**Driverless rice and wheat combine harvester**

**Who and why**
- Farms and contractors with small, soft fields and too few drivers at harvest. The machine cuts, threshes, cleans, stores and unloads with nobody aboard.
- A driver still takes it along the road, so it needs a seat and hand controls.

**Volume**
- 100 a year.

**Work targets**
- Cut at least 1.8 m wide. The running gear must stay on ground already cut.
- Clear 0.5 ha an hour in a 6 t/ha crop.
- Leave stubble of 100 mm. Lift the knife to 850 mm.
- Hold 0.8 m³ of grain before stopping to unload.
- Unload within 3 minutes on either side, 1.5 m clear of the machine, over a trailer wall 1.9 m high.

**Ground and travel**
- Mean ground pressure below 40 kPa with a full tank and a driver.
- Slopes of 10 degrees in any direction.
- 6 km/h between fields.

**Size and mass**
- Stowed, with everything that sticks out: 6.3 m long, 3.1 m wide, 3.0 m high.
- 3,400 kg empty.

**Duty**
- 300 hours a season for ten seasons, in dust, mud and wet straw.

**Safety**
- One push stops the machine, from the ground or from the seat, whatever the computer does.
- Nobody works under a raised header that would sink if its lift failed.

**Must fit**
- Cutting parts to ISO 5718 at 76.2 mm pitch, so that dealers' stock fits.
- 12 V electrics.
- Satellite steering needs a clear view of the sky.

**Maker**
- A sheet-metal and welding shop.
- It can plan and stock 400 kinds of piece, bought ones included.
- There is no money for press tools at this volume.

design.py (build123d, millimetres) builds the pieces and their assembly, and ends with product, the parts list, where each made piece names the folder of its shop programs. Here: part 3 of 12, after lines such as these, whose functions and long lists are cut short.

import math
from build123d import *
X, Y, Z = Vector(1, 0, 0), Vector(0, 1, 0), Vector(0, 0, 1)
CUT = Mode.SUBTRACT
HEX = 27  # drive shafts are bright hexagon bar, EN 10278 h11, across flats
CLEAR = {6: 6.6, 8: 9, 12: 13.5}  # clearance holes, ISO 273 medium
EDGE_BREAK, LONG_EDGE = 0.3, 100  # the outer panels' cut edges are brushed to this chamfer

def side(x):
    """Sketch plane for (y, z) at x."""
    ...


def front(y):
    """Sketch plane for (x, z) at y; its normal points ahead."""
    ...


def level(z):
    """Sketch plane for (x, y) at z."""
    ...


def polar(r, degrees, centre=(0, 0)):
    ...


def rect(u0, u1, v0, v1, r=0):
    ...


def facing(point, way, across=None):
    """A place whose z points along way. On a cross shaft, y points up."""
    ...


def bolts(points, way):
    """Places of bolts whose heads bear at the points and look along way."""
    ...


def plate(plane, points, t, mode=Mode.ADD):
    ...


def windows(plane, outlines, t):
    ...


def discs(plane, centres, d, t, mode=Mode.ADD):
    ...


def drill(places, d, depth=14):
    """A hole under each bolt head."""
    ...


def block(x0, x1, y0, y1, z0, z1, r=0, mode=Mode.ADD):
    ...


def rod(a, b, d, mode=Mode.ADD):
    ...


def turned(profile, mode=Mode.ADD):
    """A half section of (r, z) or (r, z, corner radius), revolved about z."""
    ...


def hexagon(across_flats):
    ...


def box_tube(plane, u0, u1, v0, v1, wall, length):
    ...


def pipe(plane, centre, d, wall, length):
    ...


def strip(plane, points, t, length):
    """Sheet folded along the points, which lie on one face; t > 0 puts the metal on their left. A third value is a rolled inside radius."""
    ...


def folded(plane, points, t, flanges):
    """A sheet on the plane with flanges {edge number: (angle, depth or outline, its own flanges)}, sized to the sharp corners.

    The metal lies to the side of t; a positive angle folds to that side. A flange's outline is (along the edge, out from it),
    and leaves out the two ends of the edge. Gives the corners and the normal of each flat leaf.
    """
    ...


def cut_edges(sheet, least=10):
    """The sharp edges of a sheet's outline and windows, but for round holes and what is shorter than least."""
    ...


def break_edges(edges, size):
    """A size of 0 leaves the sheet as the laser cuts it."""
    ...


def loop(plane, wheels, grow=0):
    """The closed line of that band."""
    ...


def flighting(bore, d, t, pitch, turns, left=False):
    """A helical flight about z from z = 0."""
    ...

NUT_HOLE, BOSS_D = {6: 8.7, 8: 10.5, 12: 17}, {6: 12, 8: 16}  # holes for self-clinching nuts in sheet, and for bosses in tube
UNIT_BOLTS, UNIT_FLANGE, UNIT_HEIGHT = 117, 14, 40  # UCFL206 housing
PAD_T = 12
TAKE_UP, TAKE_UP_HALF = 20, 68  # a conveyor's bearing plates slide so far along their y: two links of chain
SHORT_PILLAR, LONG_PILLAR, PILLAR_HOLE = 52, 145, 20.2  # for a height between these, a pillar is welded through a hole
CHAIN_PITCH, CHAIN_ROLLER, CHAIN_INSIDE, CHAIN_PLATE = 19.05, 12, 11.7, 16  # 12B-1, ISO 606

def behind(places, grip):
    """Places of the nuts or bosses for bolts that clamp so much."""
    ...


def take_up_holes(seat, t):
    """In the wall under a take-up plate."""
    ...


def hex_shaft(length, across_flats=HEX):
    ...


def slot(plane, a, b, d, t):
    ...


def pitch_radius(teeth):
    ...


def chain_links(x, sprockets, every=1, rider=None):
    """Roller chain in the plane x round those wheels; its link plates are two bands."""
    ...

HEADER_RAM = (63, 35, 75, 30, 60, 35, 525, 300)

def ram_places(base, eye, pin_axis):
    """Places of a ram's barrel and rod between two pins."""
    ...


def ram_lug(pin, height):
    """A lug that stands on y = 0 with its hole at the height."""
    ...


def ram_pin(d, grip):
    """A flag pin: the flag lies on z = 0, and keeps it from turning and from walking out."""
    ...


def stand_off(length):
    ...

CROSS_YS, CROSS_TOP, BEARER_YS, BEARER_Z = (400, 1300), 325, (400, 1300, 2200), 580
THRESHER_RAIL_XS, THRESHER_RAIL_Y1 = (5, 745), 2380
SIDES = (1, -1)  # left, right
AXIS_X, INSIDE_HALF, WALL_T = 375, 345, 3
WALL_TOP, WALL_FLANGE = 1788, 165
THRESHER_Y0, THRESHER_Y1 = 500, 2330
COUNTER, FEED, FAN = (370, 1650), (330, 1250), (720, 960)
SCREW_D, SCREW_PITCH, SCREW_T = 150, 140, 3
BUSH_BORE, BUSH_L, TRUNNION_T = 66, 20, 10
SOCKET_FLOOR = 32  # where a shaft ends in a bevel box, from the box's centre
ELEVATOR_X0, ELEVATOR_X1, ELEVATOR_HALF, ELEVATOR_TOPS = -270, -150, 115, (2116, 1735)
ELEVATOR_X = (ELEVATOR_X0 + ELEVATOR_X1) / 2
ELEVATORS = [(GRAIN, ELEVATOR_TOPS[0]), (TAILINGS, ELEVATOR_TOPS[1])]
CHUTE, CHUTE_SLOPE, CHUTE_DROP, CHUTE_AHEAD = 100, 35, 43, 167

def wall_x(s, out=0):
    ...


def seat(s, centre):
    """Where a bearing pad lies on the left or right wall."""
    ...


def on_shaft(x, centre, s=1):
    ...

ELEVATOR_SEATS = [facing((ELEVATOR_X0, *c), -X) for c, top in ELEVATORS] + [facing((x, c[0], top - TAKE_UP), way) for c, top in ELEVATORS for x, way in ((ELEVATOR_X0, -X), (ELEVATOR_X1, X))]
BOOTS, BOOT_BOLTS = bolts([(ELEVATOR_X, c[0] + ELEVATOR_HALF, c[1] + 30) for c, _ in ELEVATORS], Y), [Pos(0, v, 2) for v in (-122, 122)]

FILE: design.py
# The head catches the throw in front of the elevator and leads it along +x into the chute; its origin is level with the head shaft.
HEAD_HALF, HEAD_MOUTH = (ELEVATOR_X1 - ELEVATOR_X0) / 2, CHUTE / 2 / math.cos(math.radians(CHUTE_SLOPE))
HEAD_FLOOR = [(-HEAD_HALF, 2 * HEAD_HALF * math.tan(math.radians(CHUTE_SLOPE)) - CHUTE_DROP - HEAD_MOUTH), (HEAD_HALF, -CHUTE_DROP - HEAD_MOUTH)]
HEADS = [Pos(ELEVATOR_X, centre[0] - CHUTE_AHEAD, top) * Rot(0, 0, turn) for (centre, top), turn in zip(ELEVATORS, (180, 0))]


def make_head_roof():
    """It runs on round the head box as its back and sloping floor."""
    with BuildPart() as roof:
        strip(front(CHUTE / 2), [(HEAD_HALF, HEAD_MOUTH - CHUTE_DROP - 4), (HEAD_HALF, ELEVATOR_HALF), (-HEAD_HALF, ELEVATOR_HALF), HEAD_FLOOR[0], polar(-2.2, -CHUTE_SLOPE, HEAD_FLOOR[1])], 3, CHUTE)
    return roof.part


def make_head_front():
    with BuildPart() as face:
        plate(front(1.5), [*HEAD_FLOOR, (HEAD_HALF, ELEVATOR_HALF), (-HEAD_HALF, ELEVATOR_HALF)], 3)
    return face.part


def chute(run):
    """Square tube along z, both ends cut at the chute's slope."""
    length, lean = run / math.cos(math.radians(CHUTE_SLOPE)), CHUTE * math.tan(math.radians(CHUTE_SLOPE))
    with BuildPart() as duct:
        box_tube(level(-CHUTE), -CHUTE / 2, CHUTE / 2, -CHUTE / 2, CHUTE / 2, 3, length + 2 * CHUTE)
        plate(front(CHUTE), [(-CHUTE, lean), (CHUTE, -lean), (CHUTE, length - lean), (-CHUTE, length + lean)], 2 * CHUTE, Mode.INTERSECT)
    return duct.part


def chute_place(k, x, s):
    centre, top = ELEVATORS[k]
    c, n = math.cos(math.radians(CHUTE_SLOPE)), math.sin(math.radians(CHUTE_SLOPE))
    return Plane((x, centre[0] - CHUTE_AHEAD, top - CHUTE_DROP), (s * n, 0, c), (s * c, 0, -n)).location


def make_grain_chute():
    return chute(ELEVATOR_X0 - TANK_X1 - 1)


def make_tailings_chute():
    return chute(wall_x(-1, WALL_T + 1) - ELEVATOR_X1)


def make_auger_sleeve():
    with BuildPart() as sleeve:
        pipe(level(4), (0, 0), SCREW_D + 14, 3, wall_x(-1, WALL_T + 4) - ELEVATOR_X1)
    return sleeve.part


def make_sleeve_flange():
    with BuildPart() as flange:
        plate(level(0), rect(-115, 115, -84, 110, 25), 4)
        discs(level(0), [(0, 0)], SCREW_D + 8, 4, CUT)
        discs(level(0), [polar(103, a) for a in (-20, 55, 125, 200)], CLEAR[6], 4, CUT)
    return flange.part


def make_boot_door():
    """On the elevator's back; it comes off to clear the boot and to change a paddle."""
    with BuildPart() as door:
        plate(level(0), rect(-52, 52, -135, 135, 10), 2)
        drill(BOOT_BOLTS, CLEAR[6])
    return door.part


def make_short_shaft():
    return hex_shaft(ELEVATOR_X1 - ELEVATOR_X0 + 2 * (PAD_T + UNIT_HEIGHT))


def make_paddle_chain(k):
    centre, top = ELEVATORS[k]
    r = pitch_radius(13)
    with BuildPart() as chain:
        chain_links(ELEVATOR_X, [(centre, 13, 1), ((centre[0], top - TAKE_UP), 13, 1)], 2)
        for z in range(centre[1] + 110, top - TAKE_UP - 60, 8 * round(CHAIN_PITCH)):
            for s in SIDES:
                block(ELEVATOR_X - 50, ELEVATOR_X + 50, *sorted((centre[0] + s * (r + 7), centre[0] + s * 104)), z, z + 8)
    return chain.part


# ---------------------------------------------------------------- lid and covers of the thresher

COVER_X, COVER_T, COVER_TOP, WAIST, SKIRT_BOTTOM = 1020, 2, WALL_TOP + 2, 1270, BEARER_Z + 4
COVER_Y0, COVER_Y1, CORNER_Y, SKIRT_PITCH = 230, 2400, 500, 1080
CORNER_X, FRONT_SEAM, FRONT_X0, FRONT_BOTTOM = 878, 120, -185, 1468
LID_TOP = 2055
LID = [(-437, COVER_TOP), (-290, 1975, 120), (-175, LID_TOP, 120), (175, LID_TOP, 120), (290, 1975, 120), (437, COVER_TOP)]
LID_BOLTS = bolts([(AXIS_X + s * 456, y, COVER_TOP) for s in SIDES for y in (560, 1130, 1700, 2270)], Z)
HATCH_MIDDLE, HATCH_SIZE = facing((299, 0, 1947.5), -Y), (298, 185)
LID_HATCH_SCREWS = [Pos(s * (HATCH_SIZE[0] / 2 - 18), t * (HATCH_SIZE[1] / 2 - 18), 2) for s in (-1, 1) for t in (-1, 1)]
HATCH_BOLTS = [Pos(0, THRESHER_Y0 - 3, 0) * HATCH_MIDDLE * screw for screw in LID_HATCH_SCREWS]
REAR_HATCH_BOLTS = bolts([(b.position.X, THRESHER_Y1 + 5, b.position.Z) for b in HATCH_BOLTS], Y)
SIDE_TOP_BOLTS = bolts([(868, y, COVER_TOP) for y in (600, 1450, 2300)], Z)
COVER_PORTS, REAR_LAMP = bolts([(COVER_X, 380, 1332), (COVER_X, 2235, 1598)], X), (935, 2345)  # finger holes to lift the covers off
CORNER_BOLTS = bolts([(866, y, COVER_TOP) for y in (410, 470)], Z)
FRONT_BOLTS = bolts([(x, y, COVER_TOP) for x in (-100, -20, 790) for y in (300, 460)], Z)
REAR_BOLTS = bolts([(x, 2356, COVER_TOP) for x in (-40, 790)], Z)
TOP_COVER_BOLTS = SIDE_TOP_BOLTS + CORNER_BOLTS + FRONT_BOLTS + REAR_BOLTS
WALL_TOP_NUTS = [behind([b for b in LID_BOLTS + TOP_COVER_BOLTS if s * (b.position.X - AXIS_X) > 0], COVER_T + WALL_T) for s in SIDES]
RAIL_ARM_YS = (1130, 2330)
WHITE_BOLTS = bolts([(COVER_X, y, WAIST + 16) for y in (330, 440, 600, 1450, 2300)], X)
SKIRT_BOLTS = bolts([(COVER_X, y + shift, WAIST - 16) for shift in (0, SKIRT_PITCH) for y in (330, 780, 1230)], X)
SKIRT = [(COVER_X, WAIST - 1), (COVER_X, WAIST - 50), (COVER_X + 35, 735), (COVER_X - 35, SKIRT_BOTTOM), (COVER_X - 75, SKIRT_BOTTOM)]
SKIRT_STAY_BOLTS = bolts([(COVER_X - 60, dy, SKIRT_BOTTOM) for dy in (-55, 55)], -Z)
BAY_X, NOSE_GUARD = 832, [(COVER_Y0 + 10, 1080), (172, 1150), (172, 1350), (COVER_Y0 - 2, FRONT_BOTTOM - 4)]  # the belt bay's inner edge; the guard round the feeder's pulley
HOOD_X0, HOOD_X1, HOOD_TOP, FLAP_T = wall_x(-1, WALL_T + LONG_PILLAR + COVER_T), 940, 1455, 4
HOOD = [(COVER_Y1 + 1, HOOD_TOP), (2420, HOOD_TOP), (2625, 1170), (2625, 985), (2900, 935)]
HOOD_POINTS = ((2440, 1200), (2550, 1060))
HOOD_PILLARS = [seat(s, c) for s in SIDES for c in HOOD_POINTS]
HOOD_BOLTS = [facing((x, *c), X * s) for s, x in ((1, HOOD_X1), (-1, HOOD_X0)) for c in HOOD_POINTS]
FLAP_SLOPE = Vector(0, HOOD[4][0] - HOOD[3][0], HOOD[4][1] - HOOD[3][1]).normalized()
FLAP = Plane((0, *HOOD[4]), X, X.cross(FLAP_SLOPE))
FLAP_BOLTS = [FLAP.location * Pos(x, -25, FLAP_T) for x in range(HOOD_X0 + 70, HOOD_X1, 230)]
VANES = [Pos(AXIS_X, y, 0) * Rot(0, 0, -25) for y in range(900, 2200, 120)]  # each begins where the one before ends


def make_rotor_lid():
    """The rest post passes through it; one fillet joins post, lid and doubler."""
    u, v = (size / 2 + 0.2 for size in REST_POST)
    with BuildPart() as lid:
        strip(front(THRESHER_Y1), [(AXIS_X + p[0], *p[1:]) for p in [(-470, COVER_TOP), *LID, (470, COVER_TOP)]], -COVER_T, THRESHER_Y1 - THRESHER_Y0)
        drill(LID_BOLTS, CLEAR[6])
        windows(Plane(REST).offset(REST_FOOT - TUBE_Z), [rect(-u, u, -v, v, 6)], COVER_T)
    return lid.part


def make_lid_end():
    with BuildPart() as end:
        plate(front(0), [(AXIS_X + p[0], p[1], *(r + COVER_T for r in p[2:])) for p in LID], 3)
        windows(front(0), [rect(185, 413, 1890, 2005, 20)], 3)
        discs(front(0), [(b.position.X, b.position.Z) for b in HATCH_BOLTS], NUT_HOLE[6], 3, CUT)
    return end.part


def make_lid_hatch():
    w, h = HATCH_SIZE
    with BuildPart() as hatch:
        plate(Plane(HATCH_MIDDLE), rect(-w / 2, w / 2, -h / 2, h / 2, 5), 2)
        discs(front(0), [(b.position.X, b.position.Z) for b in HATCH_BOLTS], CLEAR[6], 2, CUT)
    return hatch.part


def make_guide_vane():
    with BuildPart() as vane:
        plate(front(1.5), [(-140, LID_TOP - COVER_T), (-140, 1952), (0, 2000, 380), (140, 1952), (140, LID_TOP - COVER_T)], 3)
    return vane.part


def make_cover_rail():
    with BuildPart() as rail:
        box_tube(front(COVER_Y1 - 10), COVER_X - COVER_T - 40, COVER_X - COVER_T, WAIST - 35, WAIST + 35, 3, COVER_Y1 - COVER_Y0 - 70)
        drill(WHITE_BOLTS + SKIRT_BOLTS, BOSS_D[8])
    return rail.part


def make_side_cover(edge=EDGE_BREAK):
    with BuildPart() as cover:
        strip(front(COVER_Y1), [(850, COVER_TOP), (COVER_X, COVER_TOP, 25), (COVER_X, WAIST + 1)], -COVER_T, COVER_Y1 - CORNER_Y - 2)
        drill(SIDE_TOP_BOLTS, CLEAR[6])
        drill(WHITE_BOLTS, CLEAR[8])
        drill(COVER_PORTS, 40)
        break_edges(cut_edges(cover), edge)
    return cover.part


CORNER = [(CORNER_X + 3, COVER_Y0), (COVER_X - 40, COVER_Y0), (COVER_X, COVER_Y0 + 45), (COVER_X, CORNER_Y - 2)]


def make_corner_cover(edge=EDGE_BREAK):
    with BuildPart() as cover:
        strip(level(WAIST + 1), CORNER, COVER_T, WALL_TOP - WAIST - 1)
        drill(GROUND_STOPS[:1], 22.3)
        drill(WHITE_BOLTS, CLEAR[8])
        drill(COVER_PORTS, 40)
        break_edges(cut_edges(cover), edge)
    return cover.part


def make_corner_cap():
    with BuildPart() as cap:
        plate(level(WALL_TOP), [*CORNER, (850, CORNER_Y - 2, 5), (850, 390, 5), (CORNER_X + 3, 390, 3)], COVER_T)
        discs(level(WALL_TOP), [BEACON], 20, COVER_T, CUT)
        drill(CORNER_BOLTS, CLEAR[6])
    return cap.part


def front_cover(x0, x1, bottom):
    with BuildPart() as cover:
        strip(side(x0), [(THRESHER_Y0 - 8, COVER_TOP), (COVER_Y0, COVER_TOP, 20), (COVER_Y0, bottom)], COVER_T, x1 - x0)
        if x1 > 848:
            windows(level(COVER_TOP), [rect(847, x1 + 5, 387, THRESHER_Y0)], -COVER_T)
        drill(FRONT_BOLTS, CLEAR[6])
    return cover.part


def make_front_cover():
    return front_cover(FRONT_SEAM + 2, CORNER_X, FRONT_BOTTOM)


def make_belt_cover():
    return front_cover(FRONT_X0, FRONT_SEAM - 2, FRONT_BOTTOM + 80)


def make_rear_cover(edge=EDGE_BREAK):
    with BuildPart() as cover:
        folded(front(COVER_Y1 + 3), [(HOOD_X0, HOOD_TOP + 2), (HOOD_X1 + 2, HOOD_TOP + 2), (HOOD_X1 + 2, WAIST + 1), (COVER_X, WAIST + 1), (COVER_X, WALL_TOP - 14), (COVER_X - 14, WALL_TOP - 4), (847, WALL_TOP - 4), (847, COVER_TOP), (HOOD_X0, COVER_TOP)], COVER_T, {7: (90, 62)})
        drill(REAR_BOLTS, CLEAR[6])
        break_edges(cut_edges(cover), edge)
    return cover.part


def make_side_skirt(edge=EDGE_BREAK):
    with BuildPart() as panel:
        strip(front(COVER_Y1 - 2 - SKIRT_PITCH), SKIRT, -COVER_T, SKIRT_PITCH - 4)
        drill(SKIRT_BOLTS, CLEAR[8])
        drill([Pos(0, y - shift, 0) * b for shift in (0, SKIRT_PITCH) for y in BEARER_YS for b in SKIRT_STAY_BOLTS], CLEAR[6])
        break_edges(cut_edges(panel), edge)
    return panel.part


def make_skirt_end(edge=EDGE_BREAK):
    with BuildPart() as end:
        plate(front(0), [*SKIRT, (HOOD_X1 + 4, WAIST - 1)], COVER_T)
        break_edges(cut_edges(end), edge)
    return end.part


def make_bay_front():
    """It closes the belt bay from the skirt to the feeder's guard."""
    with BuildPart() as end:
        plate(front(0), [*SKIRT, (BAY_X, SKIRT_BOTTOM), (BAY_X, NOSE_GUARD[0][1] + 10), (CORNER_X + 3, NOSE_GUARD[0][1] + 10), (CORNER_X + 3, WAIST - 1)], COVER_T)
    return end.part


def make_pulley_guard():
    x = CORNER_X + 3 + COVER_T
    with BuildPart() as guard:
        folded(side(x), [*NOSE_GUARD, (COVER_Y0 - 2, WAIST - 1), (COVER_Y0 + 10, WAIST - 1)], -COVER_T, {k: (90, x - BAY_X) for k in range(3)})
    return guard.part


def make_skirt_stay():
    """It is welded into a bearer's end, and the skirts' lower edges are bolted to it."""
    root, neck, end = THRESHER_RAIL_XS[1] + 10, COVER_X - 90, COVER_X - 42
    with BuildPart() as stay:
        plate(level(SKIRT_BOTTOM + COVER_T), [(x, s * y, r) for s in SIDES for x, y, r in ((root, 35, 0), (neck - 40, 35, 20), (neck, 72, 10), (end, 72, 8))[::s]], 8)
        drill(SKIRT_STAY_BOLTS, 6)
    return stay.part


def make_straw_hood(edge=EDGE_BREAK):
    with BuildPart() as hood:
        strip(side(HOOD_X0 + COVER_T), HOOD, -3, HOOD_X1 - HOOD_X0 - 2 * COVER_T)
        drill(FLAP_BOLTS, NUT_HOLE[6])
        break_edges(cut_edges(hood), edge)
    return hood.part


def make_hood_side(edge=EDGE_BREAK):
    with BuildPart() as cheek:
        plate(side(0), [*HOOD, (2885, 715, 10), (2600, 665, 20), (COVER_Y1 + 1, 665, 10)], COVER_T)
        discs(side(0), [(b.position.Y, b.position.Z) for b in HOOD_BOLTS[:2]], CLEAR[8], COVER_T, CUT)
        break_edges(cut_edges(cheek), edge)
    return cheek.part


def make_hood_pillar():
    return stand_off(HOOD_X1 - COVER_T - wall_x(1, WALL_T))


def make_straw_flap():
    with BuildPart() as flap:
        plate(FLAP, rect(HOOD_X0 + 5, HOOD_X1 - 5, -50, 170, 15), FLAP_T)
        drill(FLAP_BOLTS, CLEAR[6])
    return flap.part


# ---------------------------------------------------------------- feeder

FEEDER_X0, FEEDER_X1, FEEDER_T = 100, 650, 3
HEADER_BACK, MOUTH_Z = -1019, 580  # the feeder's floor begins under the level of the auger's axis
FLANGE_Y = HEADER_BACK + PAD_T + 6
FEEDER_FLANGE_T = 10  # the whole header hangs on this flange
FLANGE_BACK = HEADER_BACK + PAD_T + FEEDER_FLANGE_T
FEEDER_TOP, FEEDER_FLOOR = ((FLANGE_Y, 1005), (240, 1436)), ((FLANGE_Y, MOUTH_Z), (400, 1082))
DRUM, JACK = (-888, 765), (-930, 540)
SLAT_CHAIN_XS, HEADER_CHAIN_X = (215, 535), 795
TOP_WAY = Vector(0, FEEDER_TOP[1][0] - FLANGE_Y, FEEDER_TOP[1][1] - FEEDER_TOP[0][1])
FEEDER_LID = Plane((0, *FEEDER_TOP[0]), X, X.cross(TOP_WAY))
LID_DROP = 3  # the lid's underside lies this far over the sides
FEEDER_LID_BOLTS = [FEEDER_LID.location * facing((x, v, -24), X * s) for s, x in ((1, FEEDER_X1 + 3), (-1, FEEDER_X0 - 3)) for v in (90, 660, 1230)]
FEEDER_HATCH_BOLTS = [FEEDER_LID.location * Pos(x, v, LID_DROP + 5) for x in (FEEDER_X0 + 60, FEEDER_X1 - 90) for v in (790, 1230)]
GUARD_X = 830
FEEDER_GUARD_BOLTS = [FEEDER_LID.location * Pos(FEEDER_X1 - 28, v, LID_DROP + 5) for v in (100, 660, 1220)]
GUARD_PILLARS = [(-480, 1050), (-60, 1230)]
FLANGE_BOLTS = bolts([(x, FLANGE_BACK, z) for x in (FEEDER_X0 - 32, FEEDER_X1 + 32) for z in (690, 945)], Y)
DRUM_SEATS = [facing((x, *DRUM), X * s, (Vector(0, *DRUM) - Vector(0, *FEED)).cross(X * s)) for s, x in ((1, FEEDER_X1), (-1, FEEDER_X0))]
TAKE_UPS = [ELEVATOR_SEATS[k] for k in (3, 2, 5, 4)] + DRUM_SEATS
RAM_X, RAM_LUG_H = 165, 75

RAM_BASE = (CROSS_YS[0], CROSS_TOP + RAM_LUG_H)
RAM_LUG_XS, RAM_BEAM_T = (RAM_X - 30, RAM_X + 18), 25
FLOOR_WAY = Vector(0, FEEDER_FLOOR[1][0] - FLANGE_Y, FEEDER_FLOOR[1][1] - FEEDER_FLOOR[0][1])
FLOOR = Plane((0, *FEEDER_FLOOR[0]), X, X.cross(FLOOR_WAY))
EYE_UNDER_FLOOR = Vector(RAM_X, 937, -RAM_BEAM_T - RAM_LUG_H)
RAM_EYE = tuple(FLOOR.from_local_coords(EYE_UNDER_FLOOR))[1:]
HEADER_RAM_PLACES = ram_places((RAM_X, *RAM_BASE), (RAM_X, *RAM_EYE), X)
# The floor and the cowl end in arcs about the pivot, which pass 2 mm from the apron and the pivot's tie.
TAIL_R, TAIL_FROM, TAIL_ARC = FLOOR.to_local_coords(Vector(0, *FEED)).Z, Y.get_angle(FLOOR_WAY) - 90, 24
COWL_R, COWL_END = 144, 34


def make_feeder_side():
    with BuildPart() as cheek:
        plate(side(0), [*FEEDER_FLOOR, *[polar(TAIL_R, TAIL_FROM + a, FEED) for a in (0.6 * TAIL_ARC, TAIL_ARC + 2)], (478, 1180, 40), (478, 1300, 40), (400, 1398, 60), *FEEDER_TOP[::-1]], FEEDER_T)
        split(bisect_by=front(FLANGE_BACK), keep=Keep.BOTTOM)
        discs(side(0), [FEED], BUSH_BORE + 2, FEEDER_T, CUT)
        take_up_holes(Pos(-FEEDER_X0, 0, 0) * DRUM_SEATS[1], FEEDER_T)
        discs(side(0), [(b.position.Y, b.position.Z) for b in FEEDER_LID_BOLTS[:3]], NUT_HOLE[6], FEEDER_T, CUT)
    return cheek.part


def round_pivot(r, t, start, end):
    """The corner and the end of a sheet that is rolled about the feeder's pivot between two angles."""
    corner = polar(r / math.cos(math.radians(end - start) / 2), (start + end) / 2, FEED)
    return [(*corner, r - t), polar(5, end + math.copysign(90, end - start), polar(r, end, FEED))]


def make_feeder_floor():
    """Its nose reaches through the flange to the lip of the header's trough."""
    with BuildPart() as floor:
        strip(side(FEEDER_X0 + FEEDER_T), [polar(-24, TAIL_FROM + 90, FEEDER_FLOOR[0]), *round_pivot(TAIL_R, 4, TAIL_FROM, TAIL_FROM + TAIL_ARC)], 4, FEEDER_X1 - FEEDER_X0 - 2 * FEEDER_T)
    return floor.part


def make_feeder_cowl():
    start = (FEEDER_TOP[1][0] - 1, FEEDER_TOP[1][1] + 2)
    reach = Vector(start) - Vector(FEED)
    with BuildPart() as cowl:
        strip(side(FEEDER_X0 + FEEDER_T), [start, *round_pivot(COWL_R, 2, X.get_angle(reach) - math.degrees(math.acos(COWL_R / reach.length)), COWL_END)], -2, FEEDER_X1 - FEEDER_X0 - 2 * FEEDER_T)
    return cowl.part


def make_ram_beam():
    with BuildPart() as beam:
        plate(FLOOR, rect(FEEDER_X0, FEEDER_X1, EYE_UNDER_FLOOR.Y - 70, EYE_UNDER_FLOOR.Y + 70, 10), -RAM_BEAM_T)
    return beam.part


def make_header_ram_lug():
    """Four carry the header's ram. Two more tie the reel arms' flanges to their pivot bar."""
    return ram_lug(HEADER_RAM[3], RAM_LUG_H)


def make_header_ram_pin():
    return ram_pin(HEADER_RAM[3], 60)


HEADER_PINS = [facing((RAM_LUG_XS[0], *RAM_BASE), -X), FLOOR.location * Plane((RAM_LUG_XS[0], EYE_UNDER_FLOOR.Y, EYE_UNDER_FLOOR.Z), Y, -X).location]


def make_feeder_flange():
    with BuildPart() as flange:
        plate(front(FLANGE_BACK), rect(FEEDER_X0 - 55, FEEDER_X1 + 55, MOUTH_Z - 20, 1020, 12), FEEDER_FLANGE_T)
        windows(front(FLANGE_BACK), [rect(FEEDER_X0 + FEEDER_T - 0.2, FEEDER_X1 - FEEDER_T + 0.2, MOUTH_Z - 2.4, 990)], FEEDER_FLANGE_T)
        drill(FLANGE_BOLTS, CLEAR[12])
    return flange.part


def make_feeder_lid():
    top = FEEDER_LID.offset(LID_DROP + 3)
    with BuildPart() as lid:
        folded(top, rect(FEEDER_X0 - 3, FEEDER_X1 + 3, 8, TOP_WAY.length), -3, {1: (90, 48), 3: (90, 48)})
        windows(top, [rect(FEEDER_X0 + 85, FEEDER_X1 - 115, 820, 1200, 25)], -3)
        drill(FEEDER_LID_BOLTS, CLEAR[6])
        drill(FEEDER_HATCH_BOLTS + FEEDER_GUARD_BOLTS, NUT_HOLE[6])
    return lid.part


def make_feeder_hatch():
    with BuildPart() as hatch:
        plate(FEEDER_LID.offset(LID_DROP + 3), rect(FEEDER_X0 + 5, FEEDER_X1 - 52, 760, 1270, 10), 2)
        drill(FEEDER_HATCH_BOLTS, CLEAR[6])
    return hatch.part


def make_feeder_guard(edge=EDGE_BREAK):
    top = [tuple(FEEDER_LID.from_local_coords((0, v, LID_DROP + 5)))[1:] for v in (12, 1290)]
    with BuildPart() as guard:
        folded(side(GUARD_X), [*top, (215, 1050), (-880, 440), (HEADER_BACK + 10, 440)], -2, {0: (90, GUARD_X - FEEDER_X1 + 48)})
        windows(side(GUARD_X), [rect(JACK[0] - 20, JACK[0] + 20, 400, JACK[1] + 20, 20)], -2)
        drill(FEEDER_GUARD_BOLTS, CLEAR[6])
        discs(side(GUARD_X), GUARD_PILLARS, CLEAR[8], -2, CUT)
        break_edges(cut_edges(guard), edge)
    return guard.part


def make_feeder_pillar():
    return stand_off(GUARD_X - 2 - FEEDER_X1)


def make_drum_shaft():
    return hex_shaft(FEEDER_X1 - FEEDER_X0 + 2 * (PAD_T + UNIT_HEIGHT))


def make_feeder_drum():
    with BuildPart() as drum:
        pipe(side(SLAT_CHAIN_XS[0] + 16), DRUM, 140, 3, SLAT_CHAIN_XS[1] - SLAT_CHAIN_XS[0] - 32)
    return drum.part


def make_drum_end():
    with BuildPart() as end:
        discs(level(0), [(0, 0)], 140, 10)
        plate(level(0), hexagon(HEX + 0.2), 10, CUT)
    return end.part


def make_slat_chain():
    wheels = [(*DRUM, pitch_radius(27)), (*FEED, pitch_radius(27))]
    path, count = loop(side(FEEDER_X0 + 15), wheels, 7.5), 14
    middle = Vector(FEEDER_X0 + 15, (DRUM[0] + FEED[0]) / 2, (DRUM[1] + FEED[1]) / 2)
    with BuildPart() as conveyor:
        for x, s in zip(SLAT_CHAIN_XS, SIDES):
            chain_links(x, [(DRUM, 27, -s), (FEED, 27, -s)], 4)
        for k in range(count):
            at, way = path @ ((k + 0.2) / count), path % ((k + 0.2) / count)
            out = way.cross(X) * math.copysign(1, way.cross(X).dot(at - middle))
            plate(Plane(at, out.cross(X), X), [(-14, 0), (14, 0), (14, 28), (10, 28), (10, 4), (-14, 4)], FEEDER_X1 - FEEDER_X0 - 30)
    return conveyor.part


# ---------------------------------------------------------------- header

HALF_CUT, SIDE_T = 1020, 4
AUGER, AUGER_DRUM, AUGER_D, AUGER_PITCH, AUGER_HALF = (-1280, 636), 280, 470, 480, 975
TROUGH_Z, TROUGH_FRONT = 381, -1590
BEAM_TOP, BEAM = 1020, 60
ARM_PIVOT, TOWER_X, TOWER_T, TOWER_FOOT = (-1050, 1065), 1072, 10, 900
SECTION_PITCH = 76.2  # ISO 5718 knife
KNIFE_Y, KNIFE_Z, KNIFE_SECTIONS = -1615, TROUGH_Z + 3, 27
CUTTER_Z = TROUGH_Z - 3 - 10
GUARD_FINGER_XS = [SECTION_PITCH * (k - 13) for k in range(27)]  # twelve double guards and a triple one
GUARDS = [Pos(x, 0, 0) for x in GUARD_FINGER_XS[:-1:2]]
KNIFE_GUARD_BOLTS = bolts([(x, TROUGH_FRONT + 28, CUTTER_Z - 10) for x in GUARD_FINGER_XS], -Z)
KNIFE_BOX_X, KNIFE_CRANK_Y, CRANK_T, DOUBLER_T = -1080, -1562, 20, 10
LEVER_T, LEVER_PLAY = 15, 0.6  # the play on each side outlasts the rolled plate's tolerance
KNIFE_BOX_BOLTS = bolts([(-HALF_CUT - SIDE_T - PAD_T - UNIT_FLANGE, JACK[0], JACK[1] + s * UNIT_BOLTS / 2) for s in SIDES], -X)
KNIFE_BRACKET_Y = -1490
KNIFE_SEAT = Plane((KNIFE_BOX_X, KNIFE_BRACKET_Y + PAD_T, JACK[1]), Z, -Y).location
KNIFE_HUB = facing((KNIFE_BOX_X, KNIFE_CRANK_Y, JACK[1]), Y)
# The crank swings a lever that hangs from LEVER_Z and pushes the knife in the line of its back
LEVER_Z, KNIFE_PIN_Z, CRANK_THROW, LEVER_Y = 690, KNIFE_Z - 3, 18.5, KNIFE_CRANK_Y - CRANK_T
KNIFE_PIN_X = KNIFE_BOX_X - 8
LEVER_PINS = bolts([(KNIFE_BOX_X, LEVER_Y, JACK[1] - CRANK_THROW), (KNIFE_BOX_X, LEVER_Y, LEVER_Z), (KNIFE_PIN_X, LEVER_Y - LEVER_PLAY - LEVER_T, KNIFE_PIN_Z)], -Y)
FOLLOWER, LEVER_BUSH = (32, 14, 12, 18), (16, 20, LEVER_T)  # cam follower KR32: diameter, width, thread and its length
AUGER_CHAIN_X, REEL_CHAIN_XS = 1100, (-1147, -1180)
REEL_RAM_X, REEL_RAM_BASE, REEL_RAM_EYE = 1083, (-1510, 745), (-1380, 1060)
REEL_RAM_PLACES = [ram_places((s * REEL_RAM_X, *REEL_RAM_BASE), (s * REEL_RAM_X, *REEL_RAM_EYE), X) for s in SIDES]
STUD_BASE, STUD_PIN = REEL_RAM_X - 10.3 - HALF_CUT - SIDE_T, 20.6
STUD_ENDS, LARGE_WASHER = [on_shaft(s * (HALF_CUT + SIDE_T + STUD_BASE + STUD_PIN), c, s) for c in (REEL_RAM_BASE, REEL_RAM_EYE) for s in SIDES], (6.6, 22, 2)
JACK_BRACKET_X = 730
RIB_X, SHAFT_GUARD_D = 2 * AXIS_X - JACK_BRACKET_X - PAD_T, 60
KNIFE_COVER_X, KNIFE_COVER_PILLARS = -HALF_CUT - SIDE_T - LONG_PILLAR - 2, [(-1410, 665), (-1200, 485)]
IDLER_COVER_PILLARS = [(-1015, 480), (-1030, 890)]
CHAIN_COVER_X, CHAIN_COVER_PILLARS = HALF_CUT + SIDE_T + LONG_PILLAR + 2, [(-1060, 590), (-1130, 735)]
DIVIDER_BOLTS = [facing((s * (HALF_CUT + SIDE_T + 2), y, z), X * s) for s in SIDES for y, z in ((-1820, 480), (-1790, 585), (-1820, 690))]
DIVIDER_Y, DIVIDER_FOOT, DIVIDER_TOP, DIVIDER_L, DIVIDER_DROP, DIVIDER_TURN = -1850, 445, 725, 565, 262, 4.5
DIVIDER_RUN = math.hypot(DIVIDER_L - 14, DIVIDER_DROP)
HEAD_LAMP_XS = (-745, 595)
LEFT_MIRROR_ARM = [(x, HEADER_BACK + dy, z) for x, dy, z in ((965, 7, BEAM_TOP - 50), (965, 7, 1160), (893, 47, 1200), (893, 47, 1320), (1018, 47, 1284))]
LEFT_MIRROR = Plane(LEFT_MIRROR_ARM[-1], (-125, 0, 36), (-36, 0, -125)).location * Pos(-10, 26, 0)


def header_seat(s, centre):
    return Plane((s * (HALF_CUT + SIDE_T), *centre), Z, X * s).location


AUGER_SEATS = [header_seat(s, AUGER) for s in SIDES]
JACK_SEATS = [header_seat(1, JACK), Plane((JACK_BRACKET_X + PAD_T, *JACK), Z, -X).location]
AUGER_HUB, AUGER_STUB_X = on_shaft(AUGER_HALF, AUGER), 891
# The fingers turn on a fixed crank inside the drum: they stand 97 mm out at the bottom and 55 at the feeder's sill, and are drawn right in at the top
FINGER_D, FINGER_L, FINGER_COUNT, FINGER_PITCH, FINGER_X0, FINGER_ROOT = 16, 192, 8, 56, 152, 48
FINGER_THROW, FINGER_PHASE, FINGER_PIN_D, GUIDE_R = 45, 270, 25, AUGER_DRUM / 2 + 3
FINGER_X1, FINGER_PIN = FINGER_X0 + FINGER_COUNT * FINGER_PITCH, polar(FINGER_THROW, FINGER_PHASE, AUGER)
FINGER_GUIDES = [facing((FINGER_X0 + FINGER_PITCH * (k + 0.5), *AUGER), (0, *polar(1, 75 + 90 * k)), X) for k in range(FINGER_COUNT)]
FINGERS = [facing(at, (guide * Pos(0, 0, GUIDE_R)).position - at, X) for guide in FINGER_GUIDES for at in [Vector(guide.position.X, *FINGER_PIN)]]
FINGER_GUIDE_BOLTS = [Pos(u, 0, AUGER_DRUM / 2 + 8) for u in (-29, 29)]
FINGER_SEATS = [on_shaft(-AUGER_HALF, AUGER), on_shaft(FINGER_X0 - 20, AUGER, -1), on_shaft(FINGER_X1 + 30, AUGER)]  # the drum turns on the crank's axles here
CARRIER_BOLTS = [facing((*polar(AUGER_DRUM / 2, a), PAD_T / 2), polar(1, a)) for a in (30, 150, 270)]
ANCHOR_BOLTS = [AUGER_SEATS[1] * Pos(s * UNIT_BOLTS / 2, 0, 0) for s in SIDES]


def make_header_side(edge=EDGE_BREAK):
    with BuildPart() as cheek:
        plate(side(0), [(-865, 440, 20), (-865, 640, 20), (HEADER_BACK + 25, 770, 40), (HEADER_BACK + 25, BEAM_TOP - BEAM, 5), (-1250, BEAM_TOP - BEAM, 100), (-1835, 770, 15), (-1835, 440, 15), (-1660, 345, 40), (-1080, 345, 100)], SIDE_T)
        discs(side(0), [AUGER, JACK], 44, SIDE_T, CUT)
        discs(side(0), [tuple(SLIPPERS[1][0].position)[1:]], PILLAR_HOLE, SIDE_T, CUT)
        discs(side(0), [(b.position.Y, b.position.Z) for b in ANCHOR_BOLTS], CLEAR[12], SIDE_T, CUT)
        windows(side(0), [rect(KNIFE_Y - 85, KNIFE_Y + 22, KNIFE_Z - 12, KNIFE_Z + 12, 4)], SIDE_T)
        discs(side(0), [(b.position.Y, b.position.Z) for b in DIVIDER_BOLTS[:3]], NUT_HOLE[6], SIDE_T, CUT)
        break_edges(cut_edges(cheek), edge)
    return cheek.part


def make_header_trough(edge=EDGE_BREAK):
    x0, x1, r = FEEDER_X0 + FEEDER_T, FEEDER_X1 - FEEDER_T, AUGER[1] - TROUGH_Z
    roll, lip = (HEADER_BACK - 3 - r, AUGER[1]), math.degrees(math.asin((MOUTH_Z + 5 - AUGER[1]) / r))
    with BuildPart() as trough:
        strip(side(-HALF_CUT), [(HEADER_BACK - 3, BEAM_TOP - BEAM), (HEADER_BACK - 3, TROUGH_Z, r), (TROUGH_FRONT, TROUGH_Z)], 3, 2 * HALF_CUT)
        windows(front(HEADER_BACK), [[(x0, AUGER[1]), (x1, AUGER[1]), (x1, 935, 25), (x0, 935, 25)]], 20)
        plate(side(x0), [roll, polar(r + 20, 0, roll), polar(r + 20, lip, roll)], x1 - x0, CUT)  # the mouth runs on into the roll
        drill(FLANGE_BOLTS, CLEAR[12], 26)
        break_edges(cut_edges(trough), edge)
    return trough.part


def make_header_beam():
    with BuildPart() as beam:
        box_tube(side(-TOWER_X), HEADER_BACK - BEAM, HEADER_BACK, BEAM_TOP - BEAM, BEAM_TOP, 4, 2 * TOWER_X)
    return beam.part


def make_trough_beam():
    with BuildPart() as beam:
        box_tube(side(-HALF_CUT), -1440, -1340, TROUGH_Z - 33, TROUGH_Z - 3, 3, 2 * HALF_CUT)
    return beam.part


def make_cutter_beam():
    with BuildPart() as beam:
        block(-HALF_CUT, HALF_CUT, TROUGH_FRONT - 8, TROUGH_FRONT + 72, CUTTER_Z, CUTTER_Z + 10)
        drill(KNIFE_GUARD_BOLTS, 8, 20)
    return beam.part


def make_header_post():
    with BuildPart() as post:
        plate(front(HEADER_BACK), rect(-26, 60, MOUTH_Z + 5, BEAM_TOP - 8), -PAD_T)
        discs(front(HEADER_BACK), [(0, b.position.Z) for b in FLANGE_BOLTS[:2]], 12, -PAD_T, CUT)
    return post.part


def make_reel_tower():
    """Two carry the reel's arms. A third lies under the rotor lid, against its front end, as the doubler on which the rest post stands."""
    y, z = ARM_PIVOT
    with BuildPart() as tower:
        plate(side(0), [(y - 130, TOWER_FOOT, 15), (y + 110, TOWER_FOOT, 15), (y + 70, z + 130, 35), (y - 100, z + 130, 35)], TOWER_T)
        discs(side(0), [ARM_PIVOT], 22.2, TOWER_T, CUT)
    return tower.part


def make_header_rib():
    """It runs down a post's back and round the trough to the trough beam, and so carries the header's weight to the feeder. The left one carries the jackshaft."""
    post, under = HEADER_BACK + PAD_T, TROUGH_Z - 3
    bend = HEADER_BACK - (AUGER[1] - under)
    with BuildPart() as rib:
        plate(side(0), [(post, BEAM_TOP - 8), (post, MOUTH_Z + 5), (HEADER_BACK - 20, MOUTH_Z + 5), (bend, under + 20), (bend, under), (-1340, under), (-1340, under - 30), (-1060, under - 30, 100),
                        (JACK[0] + 50, 450, 40), (JACK[0] + 50, 640, 100), (post + 30, BEAM_TOP - 8, 10)], PAD_T)
        discs(side(0), [(bend, AUGER[1])], 2 * (AUGER[1] - under), PAD_T, CUT)
        discs(side(0), [JACK], SHAFT_GUARD_D + 0.4, PAD_T, CUT)
        discs(side(0), [(JACK[0], JACK[1] + s * UNIT_BOLTS / 2) for s in SIDES], 12, PAD_T, CUT)
    return rib.part


def shaft_guard(x0, x1):
    with BuildPart() as guard:
        pipe(side(x0), JACK, SHAFT_GUARD_D, 3, x1 - x0)
    return guard.part


def make_long_shaft_guard():
    """It stands still round the jackshaft, and is the header's lower rear beam."""
    return shaft_guard(-HALF_CUT, JACK_BRACKET_X - UNIT_HEIGHT - 6)


def make_short_shaft_guard():
    return shaft_guard(GUARD_X + 6, HALF_CUT)


def make_side_doubler():
    """It carries the foot of the reel's ram, and on the right the knife drive, down to the trough."""
    with BuildPart() as doubler:
        plate(side(0), rect(LEVER_Y + 2, REEL_RAM_BASE[0] + 70, 350, REEL_RAM_BASE[1] + 65, 12), DOUBLER_T)
        discs(side(0), [REEL_RAM_BASE], 26.2, DOUBLER_T, CUT)
    return doubler.part


def make_lever_bracket():
    wall = -HALF_CUT - SIDE_T - DOUBLER_T
    with BuildPart() as bracket:
        plate(front(KNIFE_CRANK_Y), [(wall, LEVER_Z - 45), (wall, LEVER_Z + 45), (KNIFE_BOX_X - 20, LEVER_Z + 20, 14), (KNIFE_BOX_X - 20, LEVER_Z - 20, 14)], CRANK_T)
        discs(front(KNIFE_CRANK_Y), [(KNIFE_BOX_X, LEVER_Z)], 12, CRANK_T, CUT)
    return bracket.part


def make_knife_lever():
    face, x = front(LEVER_Y - LEVER_PLAY), KNIFE_BOX_X
    with BuildPart() as lever:
        plate(face, [(middle + s * u, z, r) for s in SIDES for middle, u, z, r in ((KNIFE_PIN_X, 16, KNIFE_PIN_Z - 17, 14), (x, 33, JACK[1], 200), (x, 21, LEVER_Z + 22, 19))[::s]], LEVER_T)
        discs(face, [(x, LEVER_Z)], LEVER_BUSH[1], LEVER_T, CUT)
        slot(face, (x, JACK[1] - CRANK_THROW - 1), (x, JACK[1] + CRANK_THROW + 1), FOLLOWER[0] + 0.2, LEVER_T)
        discs(face, [(KNIFE_PIN_X, KNIFE_PIN_Z)], FOLLOWER[2], LEVER_T, CUT)
    return lever.part


def make_ram_stud():
    with BuildPart() as stud:
        turned([(0, 0), (13, 0), (13, STUD_BASE), (8, STUD_BASE), (8, STUD_BASE + STUD_PIN - 0.5), (7.5, STUD_BASE + STUD_PIN), (3, STUD_BASE + STUD_PIN), (3, STUD_BASE + STUD_PIN - 15), (0, STUD_BASE + STUD_PIN - 15)])
    return stud.part


def make_knife_guard(fingers):
    """Forged guard: a foot under the cutter beam, a channel for the knife's back, slotted fingers."""
    y, z, xs = KNIFE_Y, KNIFE_Z, [SECTION_PITCH * k for k in range(fingers)]
    finger = [(y + 40, CUTTER_Z), (y + 40, CUTTER_Z - 10), (y - 50, CUTTER_Z - 10), (y - 118, z - 4), (y - 118, z + 1), (y - 70, z + 11), (y - 30, z + 10), (y - 30, z + 3.6), (y - 76, z + 3.6), (y - 76, z - 0.2),
              (y - 10.3, z - 0.2), (y - 10.3, z - 6.2), (y + 10.3, z - 6.2), (y + 10.3, z - 0.2), (y + 16.5, z - 0.2), (y + 16.5, CUTTER_Z)]
    with BuildPart() as guard:
        for x in xs:
            plate(side(x - 15), finger, 30)
        plate(level(CUTTER_Z - 12), [(-38, y + 45), *[p for x in xs for p in ((x - 14, y - 30), (x - 2, y - 120), (x + 2, y - 120), (x + 14, y - 30))], (xs[-1] + 38, y + 45)], 50, Mode.INTERSECT)
        block(-22, xs[-1] + 22, y + 18, y + 70, CUTTER_Z - 10, CUTTER_Z)
        discs(level(CUTTER_Z), [(x, TROUGH_FRONT + 28) for x in xs], CLEAR[8], -10, CUT)
    return guard.part


def make_knife():
    """Sickle: back bar, riveted sections and the head that the lever's roller works in."""
    y, z, end = KNIFE_Y, KNIFE_Z, SECTION_PITCH * (KNIFE_SECTIONS - 1) / 2
    teeth = [p for k in range(KNIFE_SECTIONS - 1) for x in [SECTION_PITCH * k - end] for p in ((x, y - 20), (x + 31, y - 72), (x + 45, y - 72))]
    with BuildPart() as knife:
        block(KNIFE_PIN_X, end, y - 10, y + 10, z - 6, z)
        plate(level(z), [*teeth, (end, y - 20), (end, y + 12), (-end, y + 12)], 3)
        bevel = [e for e in knife.edges() if abs(e.center().Z - z - 3) < 0.01 and y - 70 < e.center().Y < y - 22]
        chamfer(bevel, 2.4)
        discs(level(z + 3), [(SECTION_PITCH * (k + 0.5) - end + dx, y) for k in range(KNIFE_SECTIONS - 1) for dx in (-25, 25)], 9, 2)
        plate(front(y + 16), rect(KNIFE_PIN_X - 23, KNIFE_PIN_X + 23, KNIFE_PIN_Z - 26, KNIFE_PIN_Z + 30, 14), 26)
        slot(front(y + 16), (KNIFE_PIN_X, KNIFE_PIN_Z - 1), (KNIFE_PIN_X, KNIFE_PIN_Z + 5), FOLLOWER[0] + 0.1, 26)
    return knife.part


def make_knife_crank():
    with BuildPart() as crank:
        discs(level(0), [(0, 0)], 68, -CRANK_T)
        discs(level(0), [(0, -CRANK_THROW)], 12, -CRANK_T, CUT)
    return crank.part


def make_shoulder_screw(length):
    """16 f9, ISO 7379."""
    shoulder = length + 0.25
    with BuildPart() as pin:
        turned([(0, -18), (6, -18), (6, 0), (7.97, 0), (7.97, shoulder), (12, shoulder), (12, shoulder + 11), (0, shoulder + 11)])
        plate(level(shoulder + 11), hexagon(8), -7, CUT)
    return pin.part


def make_follower_stud():
    _, width, d, length = FOLLOWER
    r = d / 2
    with BuildPart() as stud:
        turned([(0, -length), (r, -length), (r, 0), (r + 4, 0), (r + 4, 1), (r + 1, 1), (r + 1, width + 1.2), (r + 4, width + 1.2), (r + 4, width + 2.5), (0, width + 2.5)])
        plate(level(width + 2.5), hexagon(r), -6, CUT)
    return stud.part


def make_follower_roller():
    outside, width, d, _ = FOLLOWER
    with BuildPart() as roller:
        turned(rect(d / 2 + 1.03, outside / 2, 1.1, width + 1.1))
    return roller.part


def make_knife_shaft():
    return hex_shaft(JACK[0] - SOCKET_FLOOR - KNIFE_CRANK_Y)


def make_knife_gearbox():
    seat_x = -HALF_CUT - SIDE_T - PAD_T
    with BuildPart() as case:
        extrude(Face(loop(side(seat_x), [(JACK[0], JACK[1] - UNIT_BOLTS / 2, 16), (*JACK, 42), (JACK[0], JACK[1] + UNIT_BOLTS / 2, 16), (*JACK, 42)])), UNIT_FLANGE, dir=-X)
        rod((seat_x, *JACK), (KNIFE_BOX_X - 38, *JACK), 82)
        rod((KNIFE_BOX_X, *JACK), (KNIFE_BOX_X, JACK[0] - 80, JACK[1]), 66)
        rod((seat_x, *JACK), (KNIFE_BOX_X - 38, *JACK), 46.1, CUT)
        rod((KNIFE_BOX_X + 23.07, *JACK), (KNIFE_BOX_X + 31.15, *JACK), 68, CUT)
        rod((KNIFE_BOX_X, JACK[0] - 20, JACK[1]), (KNIFE_BOX_X, JACK[0] - 80, JACK[1]), 46.06, CUT)
        drill(KNIFE_BOX_BOLTS, CLEAR[12])
    return case.part


def make_auger_drum():
    with BuildPart() as drum:
        pipe(side(-AUGER_HALF), AUGER, AUGER_DRUM, 3, 2 * AUGER_HALF)
        drill([guide * Pos(0, 0, GUIDE_R) for guide in FINGER_GUIDES], 32)
        drill([guide * b for guide in FINGER_GUIDES for b in FINGER_GUIDE_BOLTS] + [place * b * Pos(0, 0, 1) for place in FINGER_SEATS for b in CARRIER_BOLTS], 6)
    return drum.part


def make_long_auger_flight():
    with BuildPart() as flight:
        flighting(AUGER_DRUM, AUGER_D, 4, AUGER_PITCH, 2.25, True)
    return flight.part


def make_short_auger_flight():
    with BuildPart() as flight:
        flighting(AUGER_DRUM, AUGER_D, 4, AUGER_PITCH, 0.7)
    return flight.part


def make_auger_finger():
    r = FINGER_D / 2
    with BuildPart() as finger:
        turned([(0, FINGER_ROOT - 22), (6, FINGER_ROOT - 22), (6, FINGER_ROOT), (r, FINGER_ROOT), (r, FINGER_L, 2), (0, FINGER_L)])
        plate(level(FINGER_L), hexagon(6), -6, CUT)
    return finger.part


def make_finger_holder():
    half = FINGER_PITCH / 2 - 0.15
    with BuildPart() as holder:
        rod((-half, 0, 0), (half, 0, 0), 42)
        rod((0, 0, 0), (0, 0, FINGER_ROOT), 28)
        rod((-half, 0, 0), (half, 0, 0), FINGER_PIN_D + 0.3, CUT)
        rod((0, 0, FINGER_ROOT - 26), (0, 0, FINGER_ROOT), 12, CUT)
    return holder.part


def make_finger_guide():
    """Its slot flares both ways from a waist, in which the finger slides and rocks."""
    r, waist, mouth = AUGER_DRUM / 2, FINGER_D / 2 + 0.6, FINGER_D / 2 + 4
    with BuildPart() as guide:
        plate(level(r + 8), rect(-39, 39, -22, 22, 12), -12)
        rod((-40, 0, 0), (40, 0, 0), AUGER_DRUM, CUT)
        plate(side(-waist), [(s * u, GUIDE_R + v) for s in SIDES for u, v in ((mouth, -8), (waist, 0), (mouth, 8))[::s]], 2 * waist, CUT)
        drill(FINGER_GUIDE_BOLTS, CLEAR[6])
    return guide.part


def make_auger_carrier():
    """It takes a bearing unit, or has a hub welded on. The one bolted inside the header's side keeps the finger axle from turning."""
    with BuildPart() as disc:
        discs(level(0), [(0, 0)], AUGER_DRUM - 6.2, PAD_T)
        discs(level(0), [(0, 0)], 36, PAD_T, CUT)
        discs(level(0), [(-UNIT_BOLTS / 2, 0), (UNIT_BOLTS / 2, 0)], 12, PAD_T, CUT)
        drill(CARRIER_BOLTS, 6, 18)
    return disc.part


def make_crank_web():
    pin = polar(FINGER_THROW, FINGER_PHASE)
    with BuildPart() as web:
        extrude(Face(loop(level(0), [(0, 0, 30), (*pin, 26)])), PAD_T, dir=Z)
        plate(level(0), hexagon(HEX + 0.3), PAD_T, CUT)
        discs(level(0), [pin], CLEAR[12], PAD_T, CUT)
    return web.part


def make_finger_axle():
    return hex_shaft(FINGER_X0 - 4 + HALF_CUT - 1)


def make_finger_pin():
    with BuildPart() as pin:
        rod((FINGER_X0, *FINGER_PIN), (FINGER_X1, *FINGER_PIN), FINGER_PIN_D)
        drill([on_shaft(FINGER_X1, FINGER_PIN)], 12, 32)
    return pin.part


def make_chain_cover():
    rim = [(-855, 460), (-855, 620), (-980, 770), (-1340, 770), (-1415, 690), (-1415, 550), (-1330, 460)]
    with BuildPart() as cover:
        folded(side(CHAIN_COVER_X), rim, -2, {k: (90, 116) for k in (0, 1, 2, 4, 6)})
        discs(side(CHAIN_COVER_X), CHAIN_COVER_PILLARS, CLEAR[8], -2, CUT)
    return cover.part


def make_knife_cover(edge=EDGE_BREAK):
    """Over the knife's shaft, crank and lever, and over the idler chain up to the reel's guard"""
    nose, tail, knee, depth = KNIFE_Y - 17, -850, -1125, -KNIFE_COVER_X - HALF_CUT - SIDE_T - DOUBLER_T - 1
    rim = [(nose, 445), (tail, 445), (tail, 700), (-903, 985), (-1199, 985), (knee - 16, 780), (knee + 4, 780), (knee + 4, 712), (knee - 100, 712), (knee - 100, 722), (nose, 722)]
    floor = [(tail - nose - 5.5, depth), (57, depth), (57, 33), (5.5, 33)]  # notched for the lever
    run = knee - 100 - nose
    roof = [(run - 5.5, 58), (run - 74, 58), (run - 74, depth), (0, depth)]  # and for its bracket
    with BuildPart() as cover:
        folded(side(KNIFE_COVER_X), rim, 2, {0: (90, floor), 1: (90, depth), 2: (90, depth), 4: (90, 60), 9: (90, roof), 10: (90, depth)})
        discs(side(KNIFE_COVER_X), KNIFE_COVER_PILLARS + IDLER_COVER_PILLARS, CLEAR[8], 2, CUT)
        break_edges(cut_edges(cover, LONG_EDGE), edge)
    return cover.part


def divider(s, edge=0):
    """From its foot on the header's side the sheet runs ahead as the inner face, then up to the ridge. Gives the piece and its last leaf."""
    slope = (38, [(DIVIDER_RUN + 50, 112), (0, 26)])
    inner_face = (DIVIDER_TURN, [(DIVIDER_TOP - DIVIDER_FOOT, 200), (DIVIDER_DROP + 22, DIVIDER_L), (DIVIDER_DROP, DIVIDER_L), (0, 14)], {3: slope})
    with BuildPart() as nose:
        leaves = folded(side(s * (HALF_CUT + SIDE_T)), [(DIVIDER_Y, DIVIDER_FOOT), (DIVIDER_Y + 80, DIVIDER_FOOT), (DIVIDER_Y + 80, DIVIDER_TOP), (DIVIDER_Y, DIVIDER_TOP)], 2 * s, {3: inner_face})
        drill(DIVIDER_BOLTS, CLEAR[6])
        break_edges(cut_edges(nose, LONG_EDGE), edge)
    return nose.part, leaves[-1]


def divider_skirt(s, edge):
    """The outer half, welded square to the inner one along the ridge."""
    rim, normal = divider(s)[1]
    ridge = rim[3] - rim[2]
    plane = Plane(rim[2], ridge, ridge.cross(normal))
    with BuildPart() as skirt:
        folded(plane, [(0, 2), (ridge.length, 2), (ridge.length, 20), (0, 72)], math.copysign(2, plane.z_dir.dot(rim[1] - rim[2])),
               {2: (52, [(DIVIDER_RUN - 50, 200), (DIVIDER_RUN - 180, 200), (0, 24)])})
        break_edges(cut_edges(skirt, LONG_EDGE), edge)
    return skirt.part


def make_crop_deflector():
    """Welded inside the divider, it leads the edge row onto the last guard finger; its tail bears on the header's side"""
    lead = 110
    nose = HALF_CUT + SIDE_T + lead * math.tan(math.radians(DIVIDER_TURN)) - 0.05
    with BuildPart() as deflector:
        strip(level(-50), [(nose, DIVIDER_Y - lead), (GUARD_FINGER_XS[-1] - 2, KNIFE_Y - 118), (GUARD_FINGER_XS[-1] - 2, KNIFE_Y), (HALF_CUT - 0.5, KNIFE_Y + 40)], 2, 100)
    return deflector.part


def make_left_divider(edge=EDGE_BREAK):
    return divider(1, edge)[0]
